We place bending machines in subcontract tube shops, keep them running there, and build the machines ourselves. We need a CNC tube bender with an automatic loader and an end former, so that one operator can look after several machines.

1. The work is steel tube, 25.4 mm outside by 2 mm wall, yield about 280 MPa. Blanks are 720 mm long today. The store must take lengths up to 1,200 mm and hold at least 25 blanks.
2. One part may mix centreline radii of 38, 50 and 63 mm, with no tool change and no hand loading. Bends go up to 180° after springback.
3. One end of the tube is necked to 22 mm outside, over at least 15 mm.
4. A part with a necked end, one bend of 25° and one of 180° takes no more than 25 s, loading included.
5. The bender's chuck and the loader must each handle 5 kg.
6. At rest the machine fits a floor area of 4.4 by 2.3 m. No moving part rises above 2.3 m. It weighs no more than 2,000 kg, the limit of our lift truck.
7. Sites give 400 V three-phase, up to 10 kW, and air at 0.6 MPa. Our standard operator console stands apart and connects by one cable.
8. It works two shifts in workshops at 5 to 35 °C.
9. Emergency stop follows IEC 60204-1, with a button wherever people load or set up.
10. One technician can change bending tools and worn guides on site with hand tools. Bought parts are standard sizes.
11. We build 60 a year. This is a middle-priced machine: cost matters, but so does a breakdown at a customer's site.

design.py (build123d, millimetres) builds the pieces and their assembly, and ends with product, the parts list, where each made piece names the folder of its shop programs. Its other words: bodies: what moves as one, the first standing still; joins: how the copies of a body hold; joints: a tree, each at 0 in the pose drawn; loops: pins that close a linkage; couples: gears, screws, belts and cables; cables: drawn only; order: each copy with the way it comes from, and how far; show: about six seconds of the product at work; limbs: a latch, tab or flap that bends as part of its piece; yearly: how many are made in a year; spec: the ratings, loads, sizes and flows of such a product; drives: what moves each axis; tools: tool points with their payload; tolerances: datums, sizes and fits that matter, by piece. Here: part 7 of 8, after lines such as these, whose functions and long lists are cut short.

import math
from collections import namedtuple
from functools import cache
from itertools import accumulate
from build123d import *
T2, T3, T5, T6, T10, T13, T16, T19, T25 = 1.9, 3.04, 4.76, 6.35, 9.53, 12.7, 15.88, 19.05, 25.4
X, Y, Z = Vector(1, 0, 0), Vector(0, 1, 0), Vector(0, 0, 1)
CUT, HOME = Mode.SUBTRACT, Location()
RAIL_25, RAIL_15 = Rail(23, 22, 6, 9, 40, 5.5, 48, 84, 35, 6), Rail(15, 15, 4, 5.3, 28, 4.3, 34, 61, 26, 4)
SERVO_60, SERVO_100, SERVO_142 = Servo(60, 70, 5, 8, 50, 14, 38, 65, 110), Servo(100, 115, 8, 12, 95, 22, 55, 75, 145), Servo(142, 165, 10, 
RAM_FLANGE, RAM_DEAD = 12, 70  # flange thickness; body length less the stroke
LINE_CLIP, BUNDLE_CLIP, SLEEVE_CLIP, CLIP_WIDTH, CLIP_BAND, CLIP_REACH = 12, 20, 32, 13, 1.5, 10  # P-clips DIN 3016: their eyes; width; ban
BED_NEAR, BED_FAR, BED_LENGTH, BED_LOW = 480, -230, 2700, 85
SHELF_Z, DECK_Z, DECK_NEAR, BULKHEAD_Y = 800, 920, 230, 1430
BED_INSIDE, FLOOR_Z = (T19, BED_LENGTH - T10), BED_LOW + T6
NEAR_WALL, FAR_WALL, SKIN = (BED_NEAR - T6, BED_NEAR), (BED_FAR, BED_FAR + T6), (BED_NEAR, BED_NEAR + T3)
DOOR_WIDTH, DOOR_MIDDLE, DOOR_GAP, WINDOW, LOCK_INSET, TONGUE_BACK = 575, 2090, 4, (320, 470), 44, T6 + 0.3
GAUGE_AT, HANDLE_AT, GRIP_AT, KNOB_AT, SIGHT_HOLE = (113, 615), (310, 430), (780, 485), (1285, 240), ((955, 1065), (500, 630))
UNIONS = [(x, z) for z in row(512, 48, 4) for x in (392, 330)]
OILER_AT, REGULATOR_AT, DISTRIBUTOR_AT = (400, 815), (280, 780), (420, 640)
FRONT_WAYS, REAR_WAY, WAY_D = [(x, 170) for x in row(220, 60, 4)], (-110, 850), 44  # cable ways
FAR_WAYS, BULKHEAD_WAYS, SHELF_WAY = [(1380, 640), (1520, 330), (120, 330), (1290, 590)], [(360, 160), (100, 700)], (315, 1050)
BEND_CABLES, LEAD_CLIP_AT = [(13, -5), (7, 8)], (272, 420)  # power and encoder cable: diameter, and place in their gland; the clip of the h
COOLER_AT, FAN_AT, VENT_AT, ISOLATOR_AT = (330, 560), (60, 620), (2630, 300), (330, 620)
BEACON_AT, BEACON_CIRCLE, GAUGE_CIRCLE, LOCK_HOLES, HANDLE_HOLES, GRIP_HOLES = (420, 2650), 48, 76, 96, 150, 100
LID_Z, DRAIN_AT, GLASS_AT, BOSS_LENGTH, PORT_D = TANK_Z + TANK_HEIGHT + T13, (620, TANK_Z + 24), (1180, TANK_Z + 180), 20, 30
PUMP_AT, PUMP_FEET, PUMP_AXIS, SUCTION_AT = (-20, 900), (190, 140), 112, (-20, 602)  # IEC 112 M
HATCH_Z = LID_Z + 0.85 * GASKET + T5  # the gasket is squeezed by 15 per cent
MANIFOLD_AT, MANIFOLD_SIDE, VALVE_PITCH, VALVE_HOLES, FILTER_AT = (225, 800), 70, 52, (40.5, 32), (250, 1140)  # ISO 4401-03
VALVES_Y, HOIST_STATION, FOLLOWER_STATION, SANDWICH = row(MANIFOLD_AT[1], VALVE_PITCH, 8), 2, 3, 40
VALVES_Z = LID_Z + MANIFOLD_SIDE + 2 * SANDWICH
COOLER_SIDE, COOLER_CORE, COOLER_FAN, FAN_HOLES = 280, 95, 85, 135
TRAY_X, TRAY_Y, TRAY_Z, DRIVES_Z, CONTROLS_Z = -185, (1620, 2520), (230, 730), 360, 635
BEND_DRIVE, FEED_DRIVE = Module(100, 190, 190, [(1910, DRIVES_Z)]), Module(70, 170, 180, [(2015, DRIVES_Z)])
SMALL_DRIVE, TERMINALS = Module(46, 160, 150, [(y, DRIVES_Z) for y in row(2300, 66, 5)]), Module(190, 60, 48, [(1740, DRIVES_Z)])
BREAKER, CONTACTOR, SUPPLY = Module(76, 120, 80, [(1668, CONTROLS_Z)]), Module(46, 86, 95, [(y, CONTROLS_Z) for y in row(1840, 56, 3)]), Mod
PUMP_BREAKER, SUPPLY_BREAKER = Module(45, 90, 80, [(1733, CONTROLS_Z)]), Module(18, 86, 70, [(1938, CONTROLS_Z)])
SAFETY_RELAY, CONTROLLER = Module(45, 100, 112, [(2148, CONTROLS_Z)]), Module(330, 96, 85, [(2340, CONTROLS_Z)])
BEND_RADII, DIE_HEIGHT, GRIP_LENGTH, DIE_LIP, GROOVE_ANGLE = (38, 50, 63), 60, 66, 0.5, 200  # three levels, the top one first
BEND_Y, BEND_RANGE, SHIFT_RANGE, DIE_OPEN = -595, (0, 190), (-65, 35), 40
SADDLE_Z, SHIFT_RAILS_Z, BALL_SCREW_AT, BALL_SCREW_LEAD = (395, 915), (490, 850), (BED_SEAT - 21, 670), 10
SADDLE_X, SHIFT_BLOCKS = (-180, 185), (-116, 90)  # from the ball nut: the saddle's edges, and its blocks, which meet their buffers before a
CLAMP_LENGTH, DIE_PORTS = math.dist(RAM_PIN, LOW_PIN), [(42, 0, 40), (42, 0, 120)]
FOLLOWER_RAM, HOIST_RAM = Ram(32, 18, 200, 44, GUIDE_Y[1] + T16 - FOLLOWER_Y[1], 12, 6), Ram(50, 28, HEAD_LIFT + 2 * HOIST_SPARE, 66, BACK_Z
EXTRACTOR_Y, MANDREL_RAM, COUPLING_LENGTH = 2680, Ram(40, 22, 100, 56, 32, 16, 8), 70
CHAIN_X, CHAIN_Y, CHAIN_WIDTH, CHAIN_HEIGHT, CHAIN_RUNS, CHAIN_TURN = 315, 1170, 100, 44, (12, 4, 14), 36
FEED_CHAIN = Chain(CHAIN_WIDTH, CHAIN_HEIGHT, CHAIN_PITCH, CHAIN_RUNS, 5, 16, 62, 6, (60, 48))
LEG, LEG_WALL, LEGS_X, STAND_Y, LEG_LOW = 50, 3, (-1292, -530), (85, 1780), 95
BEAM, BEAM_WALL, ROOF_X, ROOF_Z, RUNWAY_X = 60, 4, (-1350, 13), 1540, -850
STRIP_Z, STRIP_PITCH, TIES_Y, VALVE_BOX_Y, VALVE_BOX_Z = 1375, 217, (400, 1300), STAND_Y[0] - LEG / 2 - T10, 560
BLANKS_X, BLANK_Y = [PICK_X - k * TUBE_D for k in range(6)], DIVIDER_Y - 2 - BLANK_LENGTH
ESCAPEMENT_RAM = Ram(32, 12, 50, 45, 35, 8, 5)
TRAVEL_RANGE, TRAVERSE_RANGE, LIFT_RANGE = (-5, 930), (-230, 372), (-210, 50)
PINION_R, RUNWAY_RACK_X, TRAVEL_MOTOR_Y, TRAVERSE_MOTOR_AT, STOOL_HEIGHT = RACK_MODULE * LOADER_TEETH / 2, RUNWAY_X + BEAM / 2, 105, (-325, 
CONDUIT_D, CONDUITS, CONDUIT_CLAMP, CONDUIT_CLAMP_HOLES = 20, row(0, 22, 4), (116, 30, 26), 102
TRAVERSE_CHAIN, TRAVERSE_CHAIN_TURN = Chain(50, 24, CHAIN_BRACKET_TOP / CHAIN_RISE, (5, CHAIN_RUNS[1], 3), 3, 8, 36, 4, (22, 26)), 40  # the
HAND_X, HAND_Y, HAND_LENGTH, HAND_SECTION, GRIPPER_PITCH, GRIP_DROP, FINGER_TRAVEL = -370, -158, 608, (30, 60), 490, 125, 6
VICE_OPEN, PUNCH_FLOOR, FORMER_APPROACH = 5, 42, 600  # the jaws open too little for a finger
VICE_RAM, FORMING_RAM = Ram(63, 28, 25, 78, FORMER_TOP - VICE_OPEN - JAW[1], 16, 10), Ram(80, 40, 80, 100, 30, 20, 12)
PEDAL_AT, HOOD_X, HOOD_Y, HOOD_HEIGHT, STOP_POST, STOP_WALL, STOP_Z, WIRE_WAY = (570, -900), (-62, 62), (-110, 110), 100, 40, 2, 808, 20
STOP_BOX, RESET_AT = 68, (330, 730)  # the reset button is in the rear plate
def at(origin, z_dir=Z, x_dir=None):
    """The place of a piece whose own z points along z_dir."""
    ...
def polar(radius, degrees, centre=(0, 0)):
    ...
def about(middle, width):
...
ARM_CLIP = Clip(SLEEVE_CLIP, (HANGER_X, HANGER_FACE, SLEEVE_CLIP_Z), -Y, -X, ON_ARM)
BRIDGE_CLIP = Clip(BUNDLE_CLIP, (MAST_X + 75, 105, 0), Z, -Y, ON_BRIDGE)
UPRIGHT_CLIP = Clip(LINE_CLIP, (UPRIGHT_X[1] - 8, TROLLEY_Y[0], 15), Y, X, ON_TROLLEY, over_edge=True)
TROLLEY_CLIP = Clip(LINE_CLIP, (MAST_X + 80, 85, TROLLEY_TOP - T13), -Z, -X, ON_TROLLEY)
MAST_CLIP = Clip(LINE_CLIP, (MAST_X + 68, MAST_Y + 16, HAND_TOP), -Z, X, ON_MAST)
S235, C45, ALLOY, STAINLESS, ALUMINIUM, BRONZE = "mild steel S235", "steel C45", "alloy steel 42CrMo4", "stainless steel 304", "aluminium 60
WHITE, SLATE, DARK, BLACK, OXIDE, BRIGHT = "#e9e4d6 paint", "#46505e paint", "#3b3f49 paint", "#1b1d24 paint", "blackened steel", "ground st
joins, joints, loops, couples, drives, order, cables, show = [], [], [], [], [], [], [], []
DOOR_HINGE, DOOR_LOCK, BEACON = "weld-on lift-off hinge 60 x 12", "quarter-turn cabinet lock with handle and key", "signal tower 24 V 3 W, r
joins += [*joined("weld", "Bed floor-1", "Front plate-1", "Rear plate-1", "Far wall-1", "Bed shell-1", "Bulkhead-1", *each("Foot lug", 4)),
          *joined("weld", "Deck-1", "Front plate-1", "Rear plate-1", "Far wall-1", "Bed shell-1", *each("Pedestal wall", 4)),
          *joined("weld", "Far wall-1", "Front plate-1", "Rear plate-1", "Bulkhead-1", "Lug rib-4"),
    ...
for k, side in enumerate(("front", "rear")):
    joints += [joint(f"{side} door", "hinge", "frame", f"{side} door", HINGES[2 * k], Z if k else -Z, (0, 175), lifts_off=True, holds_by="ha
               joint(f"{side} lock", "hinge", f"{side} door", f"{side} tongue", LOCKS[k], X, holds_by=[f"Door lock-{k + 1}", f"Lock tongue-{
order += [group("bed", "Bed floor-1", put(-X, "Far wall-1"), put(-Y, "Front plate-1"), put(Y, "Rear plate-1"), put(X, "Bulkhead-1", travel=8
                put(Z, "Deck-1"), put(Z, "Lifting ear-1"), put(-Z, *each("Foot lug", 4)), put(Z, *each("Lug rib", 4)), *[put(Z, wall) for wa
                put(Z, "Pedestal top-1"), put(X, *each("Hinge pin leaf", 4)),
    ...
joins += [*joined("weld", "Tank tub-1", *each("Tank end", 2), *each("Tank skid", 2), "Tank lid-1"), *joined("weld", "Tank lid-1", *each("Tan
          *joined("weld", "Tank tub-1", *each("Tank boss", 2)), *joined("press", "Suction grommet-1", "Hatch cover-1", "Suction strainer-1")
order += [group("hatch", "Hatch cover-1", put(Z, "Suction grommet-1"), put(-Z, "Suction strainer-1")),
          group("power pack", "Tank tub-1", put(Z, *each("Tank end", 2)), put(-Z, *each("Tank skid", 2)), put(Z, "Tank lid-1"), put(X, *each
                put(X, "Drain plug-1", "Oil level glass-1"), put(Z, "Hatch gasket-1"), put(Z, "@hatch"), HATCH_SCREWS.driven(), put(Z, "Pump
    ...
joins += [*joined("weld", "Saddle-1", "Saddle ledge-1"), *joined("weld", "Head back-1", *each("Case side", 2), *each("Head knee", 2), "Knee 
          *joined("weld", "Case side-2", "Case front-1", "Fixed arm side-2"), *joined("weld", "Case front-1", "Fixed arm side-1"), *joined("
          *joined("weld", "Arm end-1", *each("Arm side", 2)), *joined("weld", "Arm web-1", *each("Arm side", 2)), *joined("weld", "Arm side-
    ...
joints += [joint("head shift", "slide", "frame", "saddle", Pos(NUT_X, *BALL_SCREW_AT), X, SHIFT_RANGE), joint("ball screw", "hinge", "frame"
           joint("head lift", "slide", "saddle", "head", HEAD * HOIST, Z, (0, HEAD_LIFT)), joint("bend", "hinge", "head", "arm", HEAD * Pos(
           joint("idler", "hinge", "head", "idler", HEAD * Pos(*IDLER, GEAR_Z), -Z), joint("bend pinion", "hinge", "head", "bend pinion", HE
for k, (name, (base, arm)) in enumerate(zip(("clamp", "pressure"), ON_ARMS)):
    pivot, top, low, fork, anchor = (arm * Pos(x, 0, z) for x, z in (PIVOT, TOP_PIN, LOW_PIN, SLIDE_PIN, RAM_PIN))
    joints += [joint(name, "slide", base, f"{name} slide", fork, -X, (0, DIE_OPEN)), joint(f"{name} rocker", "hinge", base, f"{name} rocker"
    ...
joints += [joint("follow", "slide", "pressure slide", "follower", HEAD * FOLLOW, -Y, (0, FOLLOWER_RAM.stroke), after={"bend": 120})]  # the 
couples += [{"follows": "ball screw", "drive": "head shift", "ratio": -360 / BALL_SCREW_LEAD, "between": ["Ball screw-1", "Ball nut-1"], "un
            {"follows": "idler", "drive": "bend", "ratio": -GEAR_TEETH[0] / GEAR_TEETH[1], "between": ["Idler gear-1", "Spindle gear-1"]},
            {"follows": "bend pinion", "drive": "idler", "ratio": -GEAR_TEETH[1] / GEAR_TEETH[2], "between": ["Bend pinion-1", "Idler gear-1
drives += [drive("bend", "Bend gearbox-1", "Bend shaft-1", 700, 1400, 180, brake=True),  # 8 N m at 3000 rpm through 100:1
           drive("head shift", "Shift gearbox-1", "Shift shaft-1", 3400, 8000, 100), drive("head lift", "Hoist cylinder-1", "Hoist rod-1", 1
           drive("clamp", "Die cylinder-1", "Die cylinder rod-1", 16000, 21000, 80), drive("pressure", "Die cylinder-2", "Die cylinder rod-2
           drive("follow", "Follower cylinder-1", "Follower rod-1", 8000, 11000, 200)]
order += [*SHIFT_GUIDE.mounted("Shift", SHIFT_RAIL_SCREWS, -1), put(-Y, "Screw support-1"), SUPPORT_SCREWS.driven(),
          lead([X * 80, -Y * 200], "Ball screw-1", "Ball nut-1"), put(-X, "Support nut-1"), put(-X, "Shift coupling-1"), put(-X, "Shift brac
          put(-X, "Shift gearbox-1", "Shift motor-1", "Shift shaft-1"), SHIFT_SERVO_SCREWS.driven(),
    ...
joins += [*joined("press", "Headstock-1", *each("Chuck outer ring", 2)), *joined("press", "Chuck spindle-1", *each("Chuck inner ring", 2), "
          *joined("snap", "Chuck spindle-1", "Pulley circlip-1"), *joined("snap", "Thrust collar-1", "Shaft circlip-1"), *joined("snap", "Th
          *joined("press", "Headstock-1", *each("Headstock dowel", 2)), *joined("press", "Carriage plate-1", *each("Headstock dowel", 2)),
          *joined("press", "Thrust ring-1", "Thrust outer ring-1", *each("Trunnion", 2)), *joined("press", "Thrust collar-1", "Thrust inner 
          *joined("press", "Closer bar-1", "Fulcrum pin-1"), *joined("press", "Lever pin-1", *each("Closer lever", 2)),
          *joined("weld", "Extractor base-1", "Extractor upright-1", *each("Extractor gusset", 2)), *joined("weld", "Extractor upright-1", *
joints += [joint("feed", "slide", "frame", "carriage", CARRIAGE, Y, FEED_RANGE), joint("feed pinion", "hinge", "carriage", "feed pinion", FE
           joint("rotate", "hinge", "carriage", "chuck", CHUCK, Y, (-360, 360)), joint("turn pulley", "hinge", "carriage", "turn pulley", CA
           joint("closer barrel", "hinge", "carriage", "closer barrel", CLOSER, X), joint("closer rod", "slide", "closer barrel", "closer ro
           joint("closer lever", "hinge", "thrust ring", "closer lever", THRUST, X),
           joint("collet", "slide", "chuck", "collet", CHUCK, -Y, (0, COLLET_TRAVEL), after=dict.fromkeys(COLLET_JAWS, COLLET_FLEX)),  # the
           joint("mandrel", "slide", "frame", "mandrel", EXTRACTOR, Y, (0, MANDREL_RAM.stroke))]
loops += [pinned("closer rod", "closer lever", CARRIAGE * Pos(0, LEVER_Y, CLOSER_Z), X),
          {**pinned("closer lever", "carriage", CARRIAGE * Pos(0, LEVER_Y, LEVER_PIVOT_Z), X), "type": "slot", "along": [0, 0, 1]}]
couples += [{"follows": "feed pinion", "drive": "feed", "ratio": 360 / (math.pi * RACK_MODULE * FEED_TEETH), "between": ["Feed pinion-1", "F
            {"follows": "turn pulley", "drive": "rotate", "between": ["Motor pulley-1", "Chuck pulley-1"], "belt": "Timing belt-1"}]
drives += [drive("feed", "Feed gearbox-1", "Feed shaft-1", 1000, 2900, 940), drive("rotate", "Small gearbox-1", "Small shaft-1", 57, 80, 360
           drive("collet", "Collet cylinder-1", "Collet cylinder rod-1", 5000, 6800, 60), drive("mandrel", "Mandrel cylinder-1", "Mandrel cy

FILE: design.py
order += [put(Z, "Feed rack-1", *each("Feed stop", 2)), FEED_RACK_SCREWS.driven(), BUFFER_SCREWS.driven(), put(Y, "Feed buffer-1"), put(-Y, "Feed buffer-2"),
          group("feed drive", ["Feed gearbox-1", "Feed motor-1", "Feed shaft-1"], put(-Z, "Feed pinion-1"), FEED_HUB_SCREW.driven()), group("push tube", "Push tube-1", put(-Y, "Collet-1")),
          group("thrust", "Thrust ring-1", put(-Y, "Thrust outer ring-1", "Thrust inner ring-1"), put(-Y, "Bore circlip-1"),
                put(-Y, "Thrust collar-1"), put(Y, "Shaft circlip-1"), put(-X, "Trunnion-1"), put(X, "Trunnion-2")),
          group("turn drive", "Turn bracket-1", put(-Y, "Small gearbox-1", "Small motor-1", "Small shaft-1"), TURN_SERVO_SCREWS.driven(), put(Y, "Motor pulley-1"), END_SCREWS.driven(0)),
          group("carriage", "Carriage plate-1", put(Z, "Headstock-1"), put(-Z, *each("Headstock dowel", 2)), STOCK_SCREWS.driven(), put(Z, "@turn drive"), put(-Z, "Washer strip-1"), TURN_BRACKET_SCREWS.driven(),
                put(-Y, "Chuck outer ring-1", "Chuck inner ring-1"), put(-Y, "Chuck spindle-1"), put(Y, "Chuck outer ring-2", "Chuck inner ring-2"), put(Y, "Chuck nut-1"),
                put(X, "Chuck key-1"), put(Y, "Chuck pulley-1"), put(Y, "Pulley circlip-1"),
                put(-Y, "Nose tube-1"), NOSE_SCREWS.driven(), put(-Y, "@push tube", travel=1000), put(-Y, "Collet cap-1"), CAP_LOCK.driven(), COLLET_KEY.driven(), put(Y, "@thrust")),
          put(Z, "@carriage"), FEED_BLOCK_SCREWS.driven(), put(Z, "@feed drive"), FEED_SERVO_SCREWS.driven(),
          {"put": ["Timing belt-1"], "in_place": "wound"},  # an endless belt, slipped over the pulleys while the bracket is loose
          put(Z, "Closer bar-1"), CLOSER_BAR_SCREWS.driven(), put(Z, "Collet cylinder-1", "Collet cylinder rod-1"), put(-X, "Anchor pin-1", "Fulcrum pin-1", "Lever pin-1"), ANCHOR_SCREW.driven(0, 40),
          put(-X, "Lever spacer-1"), put(X, "Lever spacer-2"), put(-X, "Closer lever-1"), put(X, "Closer lever-2"),
          group("extractor", "Extractor base-1", put(Z, "Extractor upright-1"), put(Z, *each("Extractor gusset", 2))), put(Z, "@extractor"), EXTRACTOR_SCREWS.driven(),
          put(Y, "Mandrel cylinder-1", "Mandrel cylinder rod-1"), MANDREL_RAM_SCREWS.driven(), put(-Y, "Rod coupling-1")]

DRAG_CHAIN, LINKS = "drag chain 38 x 79 inside, 30 links, with end brackets", each("Chain link", len(CHAIN_LINKS))
LINK_BODIES = [f"chain {k + 1}" for k in range(len(LINKS))]
joints += [joint(body, "hinge", before, body, place, X, (-turn, CHAIN_TURN - turn), limp=True) for body, before, place, turn in zip(LINK_BODIES, ["frame", *LINK_BODIES], CHAIN_LINKS, chain_turns(FEED_CHAIN, 0))]
loops += [pinned(LINK_BODIES[-1], "carriage", CHAIN_HEAD, X)]
order += [put(X, "Chain foot-1", "Chain head-1"), CHAIN_FOOT_SCREWS.driven(0, 60, [X * 400]), CHAIN_HEAD_SCREWS.driven(), *[{"put": [link], "in_place": "opened"} for link in LINKS]]  # the chain is bought whole; its side plates snap over the pins

ANODISED, GRIPPER, AIR_CYLINDER = "black anodised aluminium", "parallel gripper air cylinder 25 x 14, jaws coupled by rack and pinion, with closing spring and reed switches", "air cylinder 32 x 50 with non-rotating rod and reed switches, 0.6 MPa"
VICE_CYLINDER, FORMING_CYLINDER = "hydraulic cylinder 63/28 x 25 with end switches, 140 bar", "hydraulic cylinder 80/40 x 80 with end switches, 140 bar"
STOP_STATION = "emergency stop box 68 x 68, 40 mm head, 2 NC, bottom entry"
LEGS = each("Stand leg", 4)
ROOF_TUBES = ["Roof far tube-1", "Roof middle tube-1", "Roof near tube-1"]
for k, leg in enumerate(LEGS):
    joins += joined("weld", leg, f"Leg sole-{k + 1}", f"Cap plate-{k + 1}", *each("End rail", 3 * (k % 2) + 1, 3 * (k % 2) + 3), *each("Long rail", 2 * (k // 2) + 1, 2 * (k // 2) + 2))
for k in (1, 2):
    joins += [*joined("weld", f"Roof end tube-{k}", *ROOF_TUBES, *each("Tapped pad", 6)[k - 1::2]), *joined("weld", f"Knee brace-{k}", f"Cap plate-{k + 4}", f"Cap plate-{k + 6}"),
              *joined("weld", LEGS[k + 1], f"Tapped pad-{k + 6}"), *joined("weld", LEGS[k - 1], "Back strip-1"), *joined("weld", f"Long rail-{2 * k}", *each("Ramp bearer", 3))]
joins += [*joined("weld", "Long rail-3", *each("Stand tie", 2)), *joined("weld", "Magazine ramp-1", *each("Ramp bearer", 3), *each("Magazine cheek", 2)),
          *joined("weld", "Length divider-1", *each("Divider boss", 2)), *joined("rests", "Magazine ramp-1", *each("Tube blank", 2, len(BLANKS_X))), *joined("rests", "Tube lifter-1", "Tube blank-1"), *joined("rests", "Lifter vee-1", "Tube blank-1"),
          *joined("weld", "Far wall-1", "Former table-1", *each("Table gusset", 2)), *joined("weld", "Former table-1", *each("Table gusset", 2)),
          *joined("weld", "Pedal hood-1", "Pedal base-1", "Stop post-1"), *joined("weld", "Stop post-1", "Stop plate-1"), *joined("press", "Pedal hood-1", "Post grommet-1"),
          *joined("press", "Stop plate-1", "Post grommet-2"), *joined("weld", LEGS[0], "Valve box pad-1"), *joined("weld", LEGS[3], "Earth stud-5"),
          *joined("weld", "Tube lifter-1", "Lifter vee-1"), *joined("press", "Former face-1", "Guide bush-1"), *joined("weld", "Cable tray-1", *each("Roof end tube", 2)),
          *joined("weld", "Long rail-2", "Stop plate-2"), *joined("weld", "End rail-5", "Stop plate-3"), *[[f"Post grommet-{k + 1}", f"Stop plate-{k}", "press"] for k in (2, 3)]]
LOADER_AXES = [("travel", "frame", "bridge", Y, TRAVEL_RANGE, -1), ("traverse", "bridge", "trolley", X, TRAVERSE_RANGE, -1), ("lift", "trolley", "mast", Z, LIFT_RANGE, 1)]
for k, (name, base, body, way, span, sense) in enumerate(LOADER_AXES):
    clear = {"after": {"loader travel": FORMER_APPROACH}} if name == "lift" else {}  # the hand goes right down only on its way to the end former
    joints += [joint(f"loader {name}", "slide", base, body, LOADER_PINIONS[k], way, span, **clear),
               joint(f"{name} pinion", "hinge", ("bridge", "bridge", "trolley")[k], f"{name} pinion", LOADER_PINIONS[k], MOTOR_FACES[k][1])]
    couples += [{"follows": f"{name} pinion", "drive": f"loader {name}", "ratio": sense * math.degrees(1 / PINION_R), "between": [f"Loader pinion-{k + 1}", f"{name.title()} rack-1"]}]
    drives += [drive(f"loader {name}", f"Small gearbox-{k + 2}", f"Small shaft-{k + 2}", 780, 1600, 470, brake=True)]  # 1.27 N m through 25:1
SMALL_CHAIN, SMALL_LINKS = "drag chain 18 x 37 inside, 12 links, with end brackets and strain relief", each("Traverse chain link", len(TRAVERSE_LINKS))
TRAVERSE_BODIES = [f"traverse chain {k + 1}" for k in range(len(SMALL_LINKS))]
joints += [joint(body, "hinge", before, body, place, Y, (-turn, TRAVERSE_CHAIN_TURN - turn), limp=True)
           for body, before, place, turn in zip(TRAVERSE_BODIES, ["bridge", *TRAVERSE_BODIES], TRAVERSE_LINKS, chain_turns(TRAVERSE_CHAIN, 0))]
loops += [pinned(TRAVERSE_BODIES[-1], "trolley", BRIDGE * TRAVERSE_HEAD, Y)]
joints += [joint(body, "slide", "mast", body, place, -Plane(place).x_dir, (0, FINGER_TRAVEL)) for body, place in zip(FINGER_BODIES, FINGERS)]

for k in (0, 1):
    couples += [{"follows": FINGER_BODIES[2 * k + 1], "drive": FINGER_BODIES[2 * k], "ratio": 1, "between": [f"Gripper jaw-{2 * k + 2}", f"Gripper jaw-{2 * k + 1}"], "unit": True}]
    drives += [drive(FINGER_BODIES[2 * k], f"Gripper body-{k + 1}", f"Gripper jaw-{2 * k + 1}", 100, 120, 60)]
joints += [joint("escapement", "slide", "frame", "lifter", ESCAPEMENT, Z, (0, ESCAPEMENT_RAM.stroke)), joint("former vice", "slide", "frame", "vice", FORMER * VICE, -Z, (0, VICE_OPEN)),
           joint("former ram", "slide", "frame", "ram", FORMER * FORMING, -Y, (0, FORMING_RAM.stroke))]
drives += [drive("escapement", "Escapement cylinder-1", "Escapement rod-1", 350, 410, 200), drive("former vice", "Vice cylinder-1", "Vice rod-1", 37000, 43000, 50),
           drive("former ram", "Forming cylinder-1", "Forming rod-1", 50000, 70000, 50)]
order += [group("former face", "Former face-1", put(-Y, "Guide bush-1")),
          group("former", "Former frame-1", put(-Y, *each("Former jaw", 2)), LOW_JAW_SCREWS.driven(), put(Z, "Vice cylinder-1", "Vice rod-1"), VICE_SCREWS.driven(),
                put(-Y, "@former face"), put(Y, *each("Tie bar", 4)), FRONT_TIE_SCREWS.driven(), put(Y, "Ram plate-1"), REAR_TIE_SCREWS.driven(),
                put(Y, "Forming cylinder-1", "Forming rod-1"), FORMING_SCREWS.driven(), lead([-Y * 40, Z * 400], "Forming punch-1"),
                lead([Y * 40, Z * 300], "Former guard-1"), *[pattern.driven() for pattern in GUARD_SCREWS]),
          put(Z, "@former"), FORMER_BASE_SCREWS.driven(),
          group("divider", "Length divider-1", put(Y, *each("Divider boss", 2)), put(Y, *each("Guide rod", 2), travel=800), DIVIDER_SCREWS.driven(),
                put(-Y, "Magazine cheek-1"), put(Y, "Magazine cheek-2"), *[pattern.driven() for pattern in ROD_SCREWS]),
          group("stand", LEGS[0], put(X, *each("End rail", 3), travel=900), put(X, LEGS[2]), put(Y, *each("Long rail", 4)), put(Y, LEGS[1], LEGS[3]), put(Y, *each("End rail", 4, 6)),
                put(-Z, *each("Leg sole", 4)), put(Z, *each("Cap plate", 4)), put(X, *each("Tapped pad", 7, 8), *each("Stand tie", 2)), put(-X, "Back strip-1"),
                put(-Y, "Valve box pad-1"), put(X, "Earth stud-5"), put(-X, "Stop plate-2"), put(Y, "Stop plate-3"),
                put(Z, *each("Ramp bearer", 3), travel=700), put(Z, "Magazine ramp-1", travel=700), put(Z, "@divider", travel=700),
                put(-Z, *each("Stand foot nut", 4)), put(-Z, *each("Stand foot", 4)),
                put(-X, "Stop box-2"), put(Y, "Stop box-3"), *[STOP_BOX_SCREWS.driven(k) for k in (1, 2)], put(Z, *each("Post grommet", 3, 4), travel=800),
                *[lead([Z * 40, way * 200], f"Stop lid-{k}", f"Stop button-{k}") for k, way in ((2, -X), (3, Y))]),
          put(-X, "@stand"), TIE_SCREWS.driven(), put(-Y, "Air valve box-1"), VALVE_BOX_SCREWS.driven(),
          group("lifter", "Tube lifter-1", put(Z, "Lifter vee-1")),
          group("escapement", "Escapement bracket-1", put(-Z, "Escapement cylinder-1", "Escapement rod-1"), ESCAPEMENT_SCREWS.driven(), put(Z, "@lifter"), put(Z, "Lifter nut-1")),
          lead([-Z * 200, -X * 1400], "@escapement"), ESCAPEMENT_BRACKET_SCREWS.driven(),
          *[put(Z, blank, travel=700) for blank in each("Tube blank", len(BLANKS_X))],
          group("travel drive", "Motor stool-1", put(Z, "Small gearbox-2", "Small motor-2", "Small shaft-2"), LOADER_SERVO_SCREWS[0].driven(), put(-Z, "Loader pinion-1"), END_SCREWS.driven(1)),
          group("lift drive", "Trolley upright-1", put(Y, "Small gearbox-4", "Small motor-4", "Small shaft-4"), LOADER_SERVO_SCREWS[2].driven(), put(-Y, "Loader pinion-3"), END_SCREWS.driven(3),
                put(Y, "Line clip-2"), UPRIGHT_CLIP.screw.driven(), put(Z, "Chain bracket-1"), CHAIN_BRACKET_SCREWS.driven()),
          group("mast", "Mast-1", *LIFT_GUIDE.mounted("Lift", LIFT_RAIL_SCREWS, 1), put(Y, "Lift rack-1"), LIFT_RACK_SCREWS.driven(),
                put(-Z, "Mast foot-1"), MAST_FOOT_SCREWS.driven(), put(-Z, "Gripper beam-1"), HAND_SCREWS.driven(), put(-Z, "Line clip-4"), MAST_CLIP.screw.driven(),
                put(-Z, *each("Gripper body", 2)), *[GRIPPER_SCREWS.driven(k) for k in (0, 1)], put(X, *each("Gripper jaw", 4)[::2]), put(-X, *each("Gripper jaw", 4)[1::2]),
                put(-Z, *each("Gripper finger", 4)), *[FINGER_SCREWS.driven(k) for k in range(4)]),
          group("trolley", "Trolley plate-1", put(Z, "Traverse rack-1"), TRAVERSE_RACK_SCREWS.driven(), put(-Z, "Line clip-3"), TROLLEY_CLIP.screw.driven(),
                put(-Y, "@lift drive"), UPRIGHT_SCREWS.driven(), put(-Y, "@mast", travel=800), LIFT_BLOCK_SCREWS.driven()),
          group("roof", "Roof end tube-1", put(Y, *ROOF_TUBES), put(Y, "Roof end tube-2"), put(Z, "Cable tray-1"), put(-Z, *each("Tapped pad", 6)),
                *TRAVEL_GUIDE.mounted("Travel", TRAVEL_RAIL_SCREWS, -1), put(-Z, "Travel rack-1"), TRAVEL_RACK_SCREWS.driven(),
                put(-Z, "Bridge plate-1"), TRAVEL_BLOCK_SCREWS.driven(), lead([X * 30, Z * 400], "@travel drive"), STOOL_SCREWS.driven(),
                put(Z, "Small gearbox-3", "Small motor-3", "Small shaft-3"), LOADER_SERVO_SCREWS[1].driven(), put(-Z, "Loader pinion-2"), END_SCREWS.driven(2),
                *TRAVERSE_GUIDE.mounted("Traverse", TRAVERSE_RAIL_SCREWS, -1), lead([-Z * 27, -Y * 200, -Z * 700], "@trolley"), TRAVERSE_BLOCK_SCREWS.driven(),
                lead([-X * 45, Z * 400], "Tow arm-1"), TOW_ARM_SCREWS.driven()),
          put(Z, "@roof"), *[CAP_SCREWS.driven(k) for k in range(4)],
          put(Z, *each("Conduit clamp", 2)), *[CONDUIT_SCREWS.driven(k) for k in (0, 1)],
          put(Z, "Traverse chain foot-1", "Traverse chain head-1", "Bundle clip-1"), TRAVERSE_FOOT_SCREWS.driven(), TRAVERSE_HEAD_SCREWS.driven(), BRIDGE_CLIP.screw.driven(),
          *[{"put": [link], "in_place": "opened"} for link in SMALL_LINKS],
          *[group(f"brace {k}", f"Knee brace-{k}", put(Z, f"Cap plate-{k + 4}"), put(-X, f"Cap plate-{k + 6}")) for k in (1, 2)],
          put(-Y, "@brace 1"), put(Y, "@brace 2"), *[CAP_SCREWS.driven(k) for k in range(4, 8)],
          group("pedal stand", "Pedal base-1", put(Z, "Pedal hood-1"), put(Z, "Stop post-1"), put(Z, "Stop plate-1"), lead([-Z * 20, -Y * 300], "Post grommet-1"), put(-Y, "Foot switch-1"), PEDAL_SCREWS.driven(),
                put(Z, "Stop box-1"), STOP_BOX_SCREWS.driven(), put(Z, "Post grommet-2"), put(Z, "Stop lid-1", "Stop button-1")), put(-Y, "@pedal stand")]

order += [put(X, "Pressure gauge-1"), GAUGE_SCREWS.driven(), put(Z, "Beacon stem-1", "Beacon lens-1"), BEACON_SCREWS.driven(),
          group("side panel", "Side panel-1", put(-X, "Earth stud-3"), put(X, "Recessed handle-1", "Lifting grip-1", "Panel knob-1"), put(-X, "Knob nut-1"), PULL_SCREWS.driven()),
          put(X, "@side panel"), PANEL_SCREWS.driven()]
for k in (0, 1):
    order += [group(f"door {k + 1}", f"Door-{k + 1}", put(X, *each("Hinge socket leaf", 2 * k + 1, 2 * k + 2)), put(-X, f"Earth stud-{k + 1}"), put(-X, f"Door window-{k + 1}"), WINDOW_SCREWS.driven(k),
                    put(X, f"Door lock-{k + 1}", f"Lock handle-{k + 1}"), LOCK_SCREWS.driven(k), put(-X, f"Lock tongue-{k + 1}"), TONGUE_SCREWS.driven(k)),
              {**lead([Z * 25, X * 600], f"@door {k + 1}"), "turn": {"at": list(HINGES[2 * k].position), "axis": [0, 0, 1 if k else -1], "angle": 90}}]

def via(body, *stations, by=(0, 0, 0), datum=HOME):
    """Stations of a cable on one body; a fourth item is the cable's direction there."""
    return [(body, (datum * Pos(s[:3])).position + Vector(by), Plane(datum * at((0, 0, 0), s[3])).z_dir if s[3:] else None) for s in stations]


def cable(d, *runs, finish="black rubber"):
    stations = sum(runs, [])
    points = [point for _, point, _ in stations]
    ways = [(b - a).normalized() for a, b in zip(points, points[1:])]
    cables.append({"d": d, "finish": finish, "through": [[body, list(point), list((before + after).normalized() if way is None else way)]
                                                         for (body, point, way), before, after in zip(stations, [ways[0], *ways], [*ways, ways[-1]])]})


def terminal(size, k, end, y=0, sense=1):
    """On the top (1) or underside (-1) of a cabinet unit; sense -1 for a cable that arrives."""
    middle, z = size.spots[k]
    return via("frame", (TRAY_X + size.depth - 26, middle + y, z + end * size.height / 2, Z * end * sense))


def plug(body, datum, point):
    """A socket or port that faces along its datum's x."""
    return via(body, (*point, -X), datum=datum)


def socket(body, datum, size, k):
    return plug(body, datum, (size.frame / 2 + 12, 0, (42, 13)[k] - size.gearbox - size.motor))


def switch_at(ram):
    return ram.bore / 2 + 4, 0, -(ram.stroke + RAM_DEAD + RAM_FLANGE) / 2


def valve_port(station, k):
    return via("frame", (MANIFOLD_AT[0] + MANIFOLD_SIDE / 2, VALVES_Y[station], LID_Z + 20 + 26 * k, X))


def low_lane(x, z):
    """From the electrical bay past the tank, toward the front."""
    return via("frame", (250, 1640, 175), (BULKHEAD_WAYS[0][0], BULKHEAD_Y, BULKHEAD_WAYS[0][1], -Y), (360, 500, 160, -Y), by=(x, 0, z))


def high_lane(x, z):
    return via("frame", (BULKHEAD_WAYS[1][0], BULKHEAD_Y, BULKHEAD_WAYS[1][1], -Y), by=(x, 0, z))


def front_way(k, x=0, z=0):
    return via("frame", *[(FRONT_WAYS[k][0], y, FRONT_WAYS[k][1], -Y) for y in (40, -15)], by=(x, 0, z))


def far_way(k, y, z):
    return via("frame", (BED_FAR + T6 / 2, *FAR_WAYS[k], -X), by=(0, y, z))


def along_links(chain, links, places, x):
    return [station for body, place in zip(links, places) for station in via(body, (x, chain.pitch / 2, 0, Y), datum=place)]


def in_chain(x):
    run = via("frame", (CHAIN_X, SHELF_WAY[1] - 15, SHELF_Z - 45, Z), (CHAIN_X, CHAIN_Y - FEED_CHAIN.end, SHELF_Z + CHAIN_HEIGHT / 2, Y), by=X * x)
    return run + along_links(FEED_CHAIN, LINK_BODIES, CHAIN_LINKS, x) + via("carriage", (x, -FEED_CHAIN.end, 0, -Y), datum=CHAIN_HEAD)


def in_clip(clip, spot, way):
    """Through a clip's eye, at a spot of its section, and in the given direction."""
    return via(clip.body, (*(clip.eye * Pos(spot[0], 0, spot[1])).position, way))


def to_trolley(line):
    """From the conduits down to the clip on the bridge, flat under the lift motor's way, and through the traverse chain; the lines are tied to both its end brackets."""
    x, spot = TROLLEY_LINES[line]
    run = via("bridge", (-720, 880, 1640), (-590, 790, 1550), (-510, 695, 1524), by=(-x, -x / 2, spot[1])) + in_clip(BRIDGE_CLIP, spot, X)
    run += via("bridge", (56, -TRAVERSE_CHAIN.end - 64 + x, 0, -X), (x, -TRAVERSE_CHAIN.end, 0, Y), datum=TRAVERSE_LINKS[0])
    return run + along_links(TRAVERSE_CHAIN, TRAVERSE_BODIES, TRAVERSE_LINKS, x) + via("trolley", (x, -TRAVERSE_CHAIN.end, 0, -Y), datum=BRIDGE * TRAVERSE_HEAD)


def conduit(x):
    """From the clamp in the tray, round the rolling bend, to the clamp on the tow arm."""
    (_, foot), (_, head), z = *CONDUIT_CLAMPS, CONDUIT_CLAMP[2] / 2
    return via("frame", (x, 30, z, -Y), (x, -30, z, -Y), datum=foot) + via("bridge", (x, -30, z, Y), (x, 30, z, Y), datum=head)


def in_conduit(number, aside):
    """From the roof's rear tube through one of the bridge's conduits, and on toward the runway."""
    (_, foot), (_, head), x = *CONDUIT_CLAMPS, CONDUITS[number] + aside
    return via("frame", (x, 490, 60), (x, 280, CONDUIT_CLAMP[2] / 2, -Y), datum=foot) + conduit(x) + via("bridge", (x + 60, 190 - x, -10), datum=head)


def backward(*runs):
    return [(body, point, None if way is None else -way) for body, point, way in sum(runs, [])[::-1]]


# Supply rails
#   400 V, three phases, 32 A: mains cable 5 x 6 mm2, main switch, main breaker. The pump breaker and contactor 1 feed the pump motor (8 A);
#     contactors 2 and 3, in series, feed the terminal row and from it the bend drive (12 A).
#   230 V, phase to neutral, shared out over the three phases, a fuse for each: terminal row to the feed drive (7.6 A), five small drives (2.8 A each), cooler fan and cabinet fan.
#   24 V, 20 A: supply breaker and power supply to PLC, safety relay, nine valves (1.3 A each), the drives' controls and their five brakes (0.3 A each, the bend's 0.9), air valves, switches and beacon.
#     The valves are fed in three groups of three (3.9 A), each through a fuse of 6 A in the terminal row, an instant contact of the safety relay and a group of PLC outputs.
#   Earth: from the terminal row's bar to a stud on the bed, on each door, on the side panel and on the loader's stand, and by a core to each motor.
#   Oil, 140 bar, 16 l/min: pump, manifold, cooler, filter, tank; each station sets its own force and speed, and the dump valve idles the pump.
#   Air, 0.6 MPa: shop line, regulator, valve box.
# Users
#   Each servo has a power cable (with the brake's cores) and an encoder cable from its own drive: bend through the front plate; shift through the far wall;
#     feed and rotate through the drag chain; travel, traverse and lift up the stand's rear leg, and lift on through the traverse chain. The PLC commands the drives over one bus cable.
#   Each hydraulic cylinder has two hoses from its valve, and a lead from its switches to PLC inputs; each valve a lead from PLC outputs.
#     The position sensors of hoist and follower each have an analogue input, and their proportional valves an analogue output.
#   Grippers and escapement have two air tubes and a lead to the valve box, and the box one cable to the PLC. Beacon: one PLC output.
#   The pedal and its stop button share the floor cable to the terminal row; from there the pedal goes to a PLC input, and the button to the safety relay.
# Emergency stop, category 1 of IEC 60204-1
#   The three stop buttons lie in series in both channels of the safety relay.
#   At once it opens each drive's quick stop input, tells the PLC, and cuts the 24 V of the PLC's valve outputs and of the air dump valve: spools centre, oil and air are dumped,
#     and springs keep the grippers shut. The drives brake into their resistors in 0.1 s: the arm stops within 9 degrees, the carriage within 47 mm.
#   After 0.3 s it opens each drive's safe torque off and drops contactors 1 to 3, and the brakes close. If the mains fail, these brakes and the dynamic ones stop the axes.
#   Nothing restarts until the reset button is pressed.
# Hoses are drawn as cables, and the ties that hold each line inside the walls, up the stand and at both ends of the chains are left off
# A service loop is held only at its ends, by union, port, gland, plug or clip; the stations between them draw how it hangs, and hold nothing
HOSE, LEAD, AIR = 12, 5, 6
TROLLEY_LINES = [(13, (4.5, -2)), (5, (-3, -5)), (-2.5, (-5.5, 2)), (-9, (0, 6)), (-14.5, (5.5, 4.5))]  # lift power, lift encoder, two air tubes, switch lead: across the chain, and in the clip
GREY, BLUE, EARTH = "#5c626b rubber", "#3d8fd0 plastic", "#7fae2c plastic"

# Mains, console link, air supply and the pedal stand's cable, as they lie on the floor
MAINS_END = via("frame", (0, -38, 36, -Y), (0, -330, 90), (0, -470, 500), datum=ISOLATOR)
for k, start in enumerate((MAINS_END, terminal(CONTROLLER, 0, -1, -145) + via("frame", (60, 2185, 440)))):
    floor = via("frame", (60, -340, 110), (-238, -430, 70), (-425, -550, 50), (-495, -773, 35), (-432, -968, 25), (-298, -1115, 14), (-240, -1260, 14), by=(-26 * k, 12 * k, 0))
    cable(24, start, low_lane(10 + 28 * k, -12), front_way(k), floor, finish=GREY)
cable(8, via("frame", (-1542, -806, 4), (-1450, -562, 4), (-1122, -444, 4), (-940, -318, 4), (-732, -222, 4), (-700, -30, 4), (-350, -160, 4), (150, -170, 20), (280, -70, 330), (REGULATOR_AT[0], -26, REGULATOR_AT[1] - 75, Z)))
cable(9, terminal(TERMINALS, 0, -1, 55), via("frame", (-60, 1780, 215)), low_lane(62, -14), front_way(3, 0, -10),
      via("frame", (240, -230, 90), (270, -350, 5), (484, -549, 14), (594, -671, 5), (760, -730, 5), (900, -600, 5), (910, -379, 5), (785, -180, 5), (545, -125, 5), (453, -305, 5), (478, -552, 5), (500, -700, 5)),
      via("frame", (0, 115, 55, -Y), (0, 0, HOOD_HEIGHT - 5, Z), (0, 0, STOP_Z + 14, Z), datum=PEDAL))
cable(LEAD, via("frame", (22, 50, 28, Y), (22, 82, 52), (0, 40, 72), (0, 0, HOOD_HEIGHT - 5, Z), (0, 0, STOP_Z + 14, Z), datum=PEDAL))

# Wiring of the tray
DRIVE_UNITS = [(BEND_DRIVE, 0), (FEED_DRIVE, 0), *[(SMALL_DRIVE, k) for k in range(5)]]
JUMPERS = [(10, (BREAKER, 0, 1, 0), (PUMP_BREAKER, 0, 1, 0)), (10, (BREAKER, 0, 1, -15), (CONTACTOR, 1, 1, 0)), (7, (BREAKER, 0, 1, -30), (SUPPLY_BREAKER, 0, 1, 0)),
           (8, (PUMP_BREAKER, 0, -1, -12), (CONTACTOR, 0, -1, 0)), (7, (SUPPLY_BREAKER, 0, -1, 0), (SUPPLY, 0, -1, 10)),
           (8, (CONTACTOR, 1, -1, -12), (CONTACTOR, 2, -1, 12)), (7, (SUPPLY, 0, 1, 5), (CONTROLLER, 0, 1, -150)), (LEAD, (SUPPLY, 0, 1, 20), (SAFETY_RELAY, 0, 1, -5)),
           *[(LEAD, (SAFETY_RELAY, 0, 1, 5), (CONTACTOR, k, 1, 15)) for k in range(3)], *[(8, (TERMINALS, 0, 1, 40 - 14 * k), (*unit, 1, -14)) for k, unit in enumerate(DRIVE_UNITS)],
           *[(LEAD, (*one, 1, out), (*other, 1, into)) for out, into in ((14, 2), (8, 20)) for one, other in zip(DRIVE_UNITS, DRIVE_UNITS[1:])],  # bus, and 24 V
           (7, (SAFETY_RELAY, 0, 1, 0), (CONTROLLER, 0, 1, 60))]  # stop signal, and the valve outputs' 24 V
for d, start, end in JUMPERS:
    (_, a, _), (_, b, _) = terminal(*start) + terminal(*end)
    cable(d, terminal(*start), via("frame", ((a.X + b.X) / 2, a.Y + max(min((b.Y - a.Y) / 2, 110), -110), start[2] * (max(start[2] * a.Z, start[2] * b.Z) + 6 * d), Y if b.Y > a.Y else -Y)), terminal(*end, -1))
cable(10, terminal(CONTACTOR, 2, 1), via("frame", (-70, 1890, 735), (-20, 1800, 620), (-120, 1680, 520)), terminal(TERMINALS, 0, 1, -75, -1))
cable(14, via("frame", (0, 38, 36, Y), (-40, 115, 130), datum=ISOLATOR), via("frame", (180, 2300, 720), (180, 1800, 640), (-20, 1675, 500)), terminal(BREAKER, 0, -1, 0, -1))
EARTH_ROUTES = [via("frame", (100, 1600, 260), (390, 1560, 380)), via("frame", (150, 1800, 240), (400, 2540, 360)), via("frame", (40, 1590, 330), (170, 1540, 640)) + high_lane(82, 14),
                via("frame", (-90, 1570, 260), (-130, 1530, 430)), via("frame", (-130, 1590, 250)) + far_way(1, 0, 22)]
for k, (body, stud, route) in enumerate(zip(("front door", "rear door", "frame", "frame", "frame"), EARTH_STUDS, EARTH_ROUTES)):
    cable(LEAD, terminal(TERMINALS, 0, -1, -40 - 10 * k), route, via(body, (0, 0, 18, -Z), datum=stud), finish=EARTH)
cable(LEAD, terminal(CONTROLLER, 0, -1, 150), terminal(SMALL_DRIVE, 4, 1, 14, -1))
cable(LEAD, terminal(SUPPLY, 0, -1, -15), terminal(BEND_DRIVE, 0, 1, 35, -1))  # 24 V to the drives
cable(8, terminal(SUPPLY, 0, -1, -26), via("frame", (-120, 1880, 520, -Y)), terminal(TERMINALS, 0, 1, 55, -1))  # 24 V to the valves' fuses, 2 x 2.5 mm2
cable(7, terminal(TERMINALS, 0, -1, 25), via("frame", (-60, 1790, 270), (60, 1900, 340), (50, 2110, 470)), terminal(SAFETY_RELAY, 0, -1, 17, -1))  # and on to their three contacts
for k, unit in enumerate(DRIVE_UNITS):  # quick stop and both channels of safe torque off
    cable(LEAD, terminal(SAFETY_RELAY, 0, -1, 3 * k - 9), terminal(*unit, 1, -6, -1))
cable(LEAD, terminal(TERMINALS, 0, 1, 70), via("frame", (-140, 1960, 530, Y)), terminal(SAFETY_RELAY, 0, -1, -10, -1))  # the pedal stand's stop button
cable(LEAD, terminal(TERMINALS, 0, 1, 85), via("frame", (-150, 2080, 505, Y)), terminal(CONTROLLER, 0, -1, -30, -1))  # pedal
cable(LEAD, terminal(SAFETY_RELAY, 0, 1, 9), via("frame", (-20, 2230, 810), (280, 2540, 760), (RESET_AT[0], BED_LENGTH - 34, RESET_AT[1], Y)))
cable(LEAD, terminal(SAFETY_RELAY, 0, -1, 10), via("frame", (40, 2090, 440)), low_lane(86, 2), front_way(3, 11, -5),
      via("frame", (325, -70, 260), (300, -50, 620), (REGULATOR_AT[0] - 10, -36, REGULATOR_AT[1] - 75, Z)))  # air dump valve

for k, route in enumerate(([(-620, 1835, 300), (-1300, 1835, 300, -X), (-1345, 1780, 380, -Y), (-1345, 1700, 960), (-1345, 920, 1020, -Y)], [(-610, 1850, 380)])):
    cable(LEAD, terminal(SAFETY_RELAY, 0, -1, 6 * k - 3), via("frame", (30, 2095, 440), (10, 2000, 130), (-90, 1560, 300), by=Z * 7 * k), far_way(1, 14 - 28 * k, 12),
          via("frame", (-390, 1640, 350), (-470, 1840, 330), *route, by=Z * 7 * k), via("frame", (0, 0, STOP_Z - 25, Z), (0, 0, STOP_Z + 14, Z), datum=STOPS[k + 1]))
cable(7, terminal(TERMINALS, 0, -1, 80), via("frame", (-140, 1950, 190), (-120, 2520, 200), (FAN_AT[0], BED_INSIDE[1] - 20, FAN_AT[1] - 75, Z)))
cable(LEAD, terminal(CONTROLLER, 0, 1, 150), via("frame", (0, 2530, 740), (380, 2630, 730), (*BEACON_AT, SHELF_Z, Z)))

# Power pack
cable(12, terminal(CONTACTOR, 0, 1), via("frame", (-60, 1740, 770), (20, 1580, 730)), high_lane(-70, 0), via("frame", (0, 1150, 620), (PUMP_AT[0], PUMP_AT[1] + 40, LID_Z + 220, -Y)))
cable(7, terminal(TERMINALS, 0, 1, -60), via("frame", (-80, 1620, 560)), high_lane(-55, 0), via("frame", (20, 600, 680), (0, COOLER_AT[0] + 50, COOLER_AT[1] + 20), (FAR_WALL[1] + COOLER_CORE + COOLER_FAN, *COOLER_AT, -X)))
for k, y in enumerate(VALVES_Y):
    cable(LEAD, terminal(CONTROLLER, 0, 1, 10 * k - 120), via("frame", (20 + 7 * k, 2100, 750)), high_lane(7 * k - 40, 15), via("frame", (170, y + 90, 680), (MANIFOLD_AT[0], y, VALVES_Z + 76, -Z)), finish=GREY)
cable(LEAD, terminal(CONTROLLER, 0, 1, -35), via("frame", (80, 2100, 750)), high_lane(18, 15), via("frame", (180, 1110, 640), (MANIFOLD_AT[0], MANIFOLD_AT[1] + 260, LID_Z + MANIFOLD_SIDE / 2 + 18, -Z)), finish=GREY)
cable(22, via("frame", (*SUCTION_AT, HATCH_Z + 15, Z), (PUMP_AT[0], PUMP_AT[1] - 220, LID_Z + PUMP_AXIS, Y)))
cable(16, via("frame", (PUMP_AT[0] + 60, PUMP_AT[1] - 190, LID_Z + PUMP_AXIS, X), (105, 600, 420), (170, 455, 385), (MANIFOLD_AT[0] + 16, MANIFOLD_AT[1] - 233, LID_Z + 35, Y)))
cable(16, via("frame", (MANIFOLD_AT[0] - 16, MANIFOLD_AT[1] - 233, LID_Z + 35, -Y), (80, 410, 330), (-110, 400, 310), (FAR_WALL[1] + 35, COOLER_AT[0] + 70, COOLER_AT[1] - COOLER_SIDE / 2, Z)))
cable(16, via("frame", (FAR_WALL[1] + 35, COOLER_AT[0] + 70, COOLER_AT[1] + COOLER_SIDE / 2, Z), (-150, 520, 800), (60, 1080, 660), (FILTER_AT[0] - 45, FILTER_AT[1], LID_Z + 100, X)))
cable(AIR, via("frame", (MANIFOLD_AT[0], MANIFOLD_AT[1] - 233, LID_Z + 58, -Y), (270, 200, 620), (BED_NEAR - 45, *GAUGE_AT, X)))

# Servos: power, then encoder. The bend's hang in a service loop from their gland to their plugs. The loader's reach the bridge through its conduits, and the lift's go on through the traverse chain
for k, ((thick, way), (middle, thin)) in enumerate(zip(BEND_CABLES, ((10, 8), (7, 7)))):
    y, apart = 24 * k - 12, 12 * k - 6
    cable(thick, terminal(BEND_DRIVE, 0, -1, y), via("frame", (60, 1820 + y, 185)), low_lane(14 + apart, 14), front_way(2, way), via("frame", (FRONT_WAYS[2][0] + way, -40, FRONT_WAYS[2][1], -Y)),
          via("head", (258, -140, 75), (232, -240, 60), (228, -325, 180), by=(apart, 0, -apart)), socket("head", HEAD * BEND_SERVO, SERVO_142, k))
    cable(thin, terminal(SMALL_DRIVE, 0, -1, y), via("frame", (40, 2050 + y, 195)), low_lane(38 + apart, 14), via("frame", (200, 290, 240), (-60, 140, 320), by=Z * apart), far_way(2, 0, apart + 20),
          via("frame", (-350, 70, 430), by=X * -apart), socket("frame", SHIFT_SERVO, SERVO_60, k))
    cable(middle, terminal(FEED_DRIVE, 0, -1, y), via("frame", (50, 1990 + y, 215), (110 + apart, 1720, 560)), high_lane(apart - 30, -10), via("frame", (230 + apart, 1130, 660)), in_chain(apart - 26),
          via("carriage", (275 + apart, 925, 1070)), socket("carriage", CARRIAGE * FEED_SERVO, SERVO_100, k))
    cable(thin, terminal(SMALL_DRIVE, 1, -1, y), via("frame", (30, 2200 + y, 215), (135 + apart, 1740, 560)), high_lane(apart - 5, -10), via("frame", (290 + apart, 1140, 660)), in_chain(apart + 28),
          via("carriage", (318, 905, 1100), (235, 880, 1270), (52, 830, 1332), (-105, 765, 1240), by=(0, -apart, apart / 2)), socket("carriage", CARRIAGE * TURN_SERVO, SERVO_60, k))
    for n, body in enumerate(("bridge", "bridge", "trolley")):
        by = (9 * n - 9, 0.7 * apart, 0.7 * apart)
        tail = [via(body, (RUNWAY_X + 10, 880, 1705, X), by=by), via(body, (-700, 880, 1620), (-400, 870, 1630), by=by), to_trolley(k) + via(body, (-405, 635, 1690, Vector(-0.4, 1, 0)), by=(apart, apart, 0))][n]
        cable(thin, terminal(SMALL_DRIVE, n + 2, -1, y), via("frame", (-50, 2180, 150), (-50, 1650, 160), (-110, 1530, 290), by=by), far_way(1, apart, 10 * n - 30),
              via("frame", (-400, 1620, 330), (-490, 1830, 450), (-560, 1835, 700, Z), (-560, 1835, 1500, Z), (-660, 1825, 1640), (-880, 1760, 1630), by=by), in_conduit(n, 8 * k - 4),
              tail, socket(body, BRIDGE * LOADER_SERVOS[n], SERVO_60, k))
for x in CONDUITS:
    cable(CONDUIT_D, conduit(x))

# Cylinders of the head: two hoses from the unions, and the switch lead from its clip beside them. Each set falls into a service loop that pays out the head's shift and lift;
# the swing arm's passes under the bend axis, in a sleeve that is clipped to the arm
SLEEVE = via("head", (170, -300, 133), (50, -440, 80), (-BEND_RADII[0], BEND_Y, 35, Vector(-0.1, -1, 0))) + via("arm", (60, -740, 50), (210, -760, 149), (280, -670, 305)) + in_clip(ARM_CLIP, (0, 0), Z)
HEAD_LINES = [(via("head", (375, -135, 265)) + SLEEVE, "clamp barrel", ARM * CLAMP_RAM, [*DIE_PORTS, (31, 0, 76)]),
              (via("head", (375, -165, 290), (290, -250, 140), (215, -400, 290)), "pressure barrel", FIXED * CLAMP_RAM, [*DIE_PORTS, (31, 0, 76)]),
              (via("saddle", (355, -165, 370), (230, -215, 245), (85, -205, 290)), "saddle", HEAD * HOIST, [*ram_ports(HOIST_RAM), switch_at(HOIST_RAM)]),
              (via("pressure slide", (410, -150, 490, -Z), (360, -195, 425), (310, -240, 490, Z), (320, -150, 720), (280, -70, 940)), "pressure slide", HEAD * FOLLOW, [*ram_ports(FOLLOWER_RAM), switch_at(FOLLOWER_RAM)])]
for station, (route, body, datum, ports) in enumerate(HEAD_LINES):
    for k, (x, z) in enumerate(UNIONS[2 * station:][:2]):
        cable(HOSE, valve_port(station, k), via("frame", (365 + 15 * station, VALVES_Y[station] - 90, LID_Z + 28 + 26 * k), (x, 30, z, -Y)))
        cable(HOSE + 2, via("frame", (x, -32, z, -Y)), [(on, point + Vector(5, 0, -5) * (1 - 2 * k), way) for on, point, way in route], plug(body, datum, ports[k]))
    cable(LEAD, terminal(CONTROLLER, 0, -1, 10 * station - 110), via("frame", (70, 2180 + 8 * station, 450)), low_lane(58 + 6 * station, 8), front_way(3, 6 * station - 9, 6),
          via("frame", (300, -45, 240, Z), by=X * (6 * station - 9)), in_clip(LEAD_CLIP, polar(3.5, 90 * station), Z), via("frame", (300, -60, UNIONS[2 * station][1] + 30, -Y)), route, plug(body, datum, ports[2]))
cable(SLEEVE_CLIP, SLEEVE, via("arm", (*ARM_CLIP.eye.position, Z), by=Z * 15), finish=GREY)  # corrugated sleeve round the swing arm's lines

# Cylinders of collet, mandrel and end former
for k in range(3):
    d, apart = (HOSE, HOSE, LEAD)[k], (-7, 7, 0)[k]
    signal = [terminal(CONTROLLER, 0, 1, 10 * n) + via("frame", (-20 + 8 * n, y, 770)) for n, y in enumerate((2200, 2450, 2200, 2200))]
    feeds = [valve_port(4 + n, k) + via("frame", (400 + 14 * n, VALVES_Y[4 + n] + 70, 450), by=Y * 2 * apart) for n in range(4)]
    start = feeds[0] if k < 2 else signal[0] + high_lane(20, -10) + via("frame", (260, 1140, 670))
    cable(d, start, in_chain((-7, 6, 15)[k]), via("carriage", (298, 905, 1095), (215, 880, 1258), (80, 840, 1305), by=Y * apart), plug("closer barrel", CLOSER, ((36, 0, 60), (36, 0, 175), (21, 0, 118))[k]))
    if k < 2:  # the mandrel's hoses leave the oil bay by the far wall, and pass the electrical bay on the outside
        start = feeds[1] + via("frame", (330, 1270, 600), by=Z * apart) + far_way(3, 0, apart) + via("frame", (-290, 1350, 570), (-245, 1520, 560, Y), (-245, 2560, 560, Y), (-235, 2750, 700), by=Z * apart)
    else:
        start = signal[1] + via("frame", (REAR_WAY[0], BED_LENGTH, REAR_WAY[1], Y))
    cable(d, start, via("frame", (-110, 2790, 960), (-75, 2770 + 7 * apart, 1160), by=X * apart),
          plug("frame", EXTRACTOR, [*ram_ports(MANDREL_RAM), switch_at(MANDREL_RAM)][k]))
    for n, (ram, place, last) in enumerate(((VICE_RAM, VICE, (-330, 1760, 1090)), (FORMING_RAM, FORMING, (-262, 1820, 985)))):
        start = feeds[2 + n] + via("frame", (300, 1330, 540), by=Z * (apart + 28 * n)) if k < 2 else signal[2 + n] + high_lane(30 + 7 * n, 15) + via("frame", (40, 1365, 690))
        cable(d, start, far_way(0, 14 * (k == 2), apart + 28 * n - 14), via("frame", (-300, 1430, 760), (-280, 1560, 950), last, by=(0, 0, apart + 28 * (0.5 - n))),
              plug("frame", FORMER * place, [*ram_ports(ram), switch_at(ram)][k]))

# Air: regulator to valve box, and on to escapement and grippers. The grippers' lines leave the traverse chain, pass down beside the upright,
# and hang in a service loop between the clips under trolley and mast, which pays out the lift
BOX_X, BOX_Y, BOX_LOW, BOX_TOP = LEGS_X[0], STAND_Y[0] - LEG / 2 - 45, VALVE_BOX_Z - 138, VALVE_BOX_Z + 138
cable(8, via("frame", (REGULATOR_AT[0] + 10, -12, REGULATOR_AT[1] - 75, -Z), (270, -12, 330), (120, -12, 250, -X), (-240, -12, 250, -X), (-400, 20, 250), (-1180, 45, 270), (BOX_X + 35, BOX_Y, BOX_LOW, Z)), finish=BLUE)
cable(7, terminal(CONTROLLER, 0, -1, -60), via("frame", (80, 2230, 450)), low_lane(76, -12), via("frame", (200, 280, 215), (-60, 140, 295)), far_way(2, 0, -15), via("frame", (-460, 40, 280), (-1190, 45, 255), (BOX_X + 20, BOX_Y, BOX_LOW, Z)))
for k in range(3):
    d, finish, apart, spot = (AIR, AIR, 4)[k], (BLUE, BLUE, GREY)[k], 7 * k - 7, ((-3, 0), (3, 0), (0, 4))[k]
    aside = (spot[0], spot[1], -spot[1])
    cable(d, via("frame", (BOX_X - 20, BOX_Y, BOX_LOW - apart, -Z), (-1200, 35, 300), (-620, 45, 295, X), (-460, 75, 300), (-430, 420, 330), (-340, 620, 700), by=(apart, 0, apart)),
          plug("frame", ESCAPEMENT, [*ram_ports(ESCAPEMENT_RAM), switch_at(ESCAPEMENT_RAM)][k]), finish=finish)
    cable(d, via("frame", (BOX_X - 20, BOX_Y + 25, BOX_TOP, Z), (-1342, 42, 800), (-1352, 110, 950), (-1372, 140, 1520), (-1368, 200, 1615), (-1325, 340, 1612), (-1320, 1600, 1606), (-1170, 1775, 1612), (-1025, 1700, 1620), by=X * apart), in_conduit(3, 5 * k - 5),
          to_trolley(2 + k), via("trolley", (-434, 528, 1645), (-434, 509, 1590, -Z), by=(-apart * 0.4, -apart * 0.4, 0)), in_clip(UPRIGHT_CLIP, spot, -Z),
          via("trolley", (-432, 508, 1460, -Z), (-430, 550, 1425, Y), by=aside), in_clip(TROLLEY_CLIP, spot, Y), via("trolley", (-440, 745, 1365, -Z), (-450, 690, 1255, -Y), by=aside),
          in_clip(MAST_CLIP, spot, -Y), via("mast", (-410, 380, 1325, -Y), (-430, 185, 1300), by=aside), plug("mast", GRIPPERS[0] * Rot(0, 0, 180), (16, 12, 95 + 1.5 * apart)))
    cable(d, backward(plug("mast", GRIPPERS[1] * Rot(0, 0, 180), (16, -12, 95 + 1.5 * apart))), via("mast", (-415, 560, 1295), (-415, 240, 1295), by=Z * apart), plug("mast", GRIPPERS[0] * Rot(0, 0, 180), (16, 0, 95 + 1.5 * apart)))

# Lubrication lines to the head's rails: each hangs in a bight that pays out the head's shift, and enters its block below the rail's buffer
cable(4, via("frame", (OILER_AT[0], -42, OILER_AT[1] - 70, -Z), (DISTRIBUTOR_AT[0], -8, DISTRIBUTOR_AT[1] + 31, -Z)), finish="#d8c26a plastic")
OIL_BIGHTS = [via("frame", (305, -20, 625, -X)) + via("saddle", (268, -26, 420, -Z), (230, -26, 385, -X), (195, -26, 430, Z)),
              via("frame", (310, -30, 645), (255, -34, 585), (215, -34, 565, -X), (180, -30, 610, Z)) + via("saddle", (195, -26, 775, Z))]
for z, rail, bight in zip(about(DISTRIBUTOR_AT[1], 18), SHIFT_RAILS_Z, OIL_BIGHTS):
    cable(4, via("frame", (DISTRIBUTOR_AT[0] - 22, -8, z, -X)), bight, via("saddle", (NUT_X + SHIFT_BLOCKS[1] + RAIL_25.block_l / 2, -28, rail - 16, -X)), finish="#d8c26a plastic")

pieces = {
    "Front plate": made("front_plate", S235, WHITE),
    "Rear plate": made("rear_plate", S235, WHITE),
    "Bed floor": made("bed_floor", S235, WHITE),
    "Far wall": made("far_wall", S235, WHITE),
    "Bed shell": made("bed_shell", S235, WHITE),
    "Bulkhead": made("bulkhead", S235, WHITE),
    "Deck": made("deck", S235, WHITE),
    "Lifting ear": made("lifting_ear", S235, WHITE),
    "Foot lug": made("foot_lug", S235, WHITE),
    "Lug rib": made("lug_rib", S235, WHITE),
    "Pedestal wall": made("pedestal_wall", S235, WHITE),
    "Pedestal top": made("pedestal_top", S235, WHITE),
    "Machine foot": bought("levelling machine mount M20, base 150, 1500 kg", "steel", "#1d4a86 paint", 2100, thread(True, 20, (42, 105))),
    "Foot nut": {"bought": "ISO4032 M20"},
    "Side panel": made("side_panel", S235, SLATE),
    "Recessed handle": bought("recessed pull handle 176 x 56", "zinc", "chrome", 140),
    "Lifting grip": bought("recessed lifting grip 116 x 76", "PA6", "black plastic", 50),
    "Panel knob": bought("mushroom knob 40 with M6 stud", "bakelite", "black plastic", 25, thread(True, 6, (0, -10))),
    "Knob nut": {"bought": "ISO4032 M6"},
    "Door": made("door", S235, "#6d7886 paint"),
    "Door window": made("door_window", "acrylic", "#5b9bd5 plastic"),
    "Hinge pin leaf": bought(DOOR_HINGE, "steel", OXIDE, 35),
    "Hinge socket leaf": bought(DOOR_HINGE, "steel", OXIDE, 30),
    "Door lock": bought(DOOR_LOCK, "zinc", "chrome", 110),
    "Lock handle": bought(DOOR_LOCK, "zinc", "chrome", 50, thread(False, 5, (-T3 - TONGUE_BACK - 2.8, 0))),
    "Lock tongue": made("lock_tongue", S235, "zinc steel"),
    "Pressure gauge": bought("panel pressure gauge 63, 0 to 250 bar, front flange, back entry", "stainless steel", "steel", 220),
    "Beacon stem": bought(BEACON, "PC", "#dedbd4 plastic", 320),
    "Beacon lens": bought(BEACON, "PC", "#f0304a plastic", 80),
    "Lubricator": bought("hand lubrication pump 0.5 l", "aluminium", "#9a9b9c paint", 1100),
    "Air regulator": bought("air filter regulator G1/4 with pressure switch and dump valve 24 V 3 W, 0.7 MPa", "aluminium", "#1d4a86 paint", 380),
    "Oil distributor": bought("lubrication distributor, 2 metered outlets", "brass", "brass", 160),
    "Bulkhead union": bought("hydraulic bulkhead union M16, 250 bar", "steel", "zinc steel", 90, thread(True, 16, (0, -T19))),
    "Grommet": bought("push-in cable grommet for a 44 hole", "rubber EPDM", "black rubber", 14),
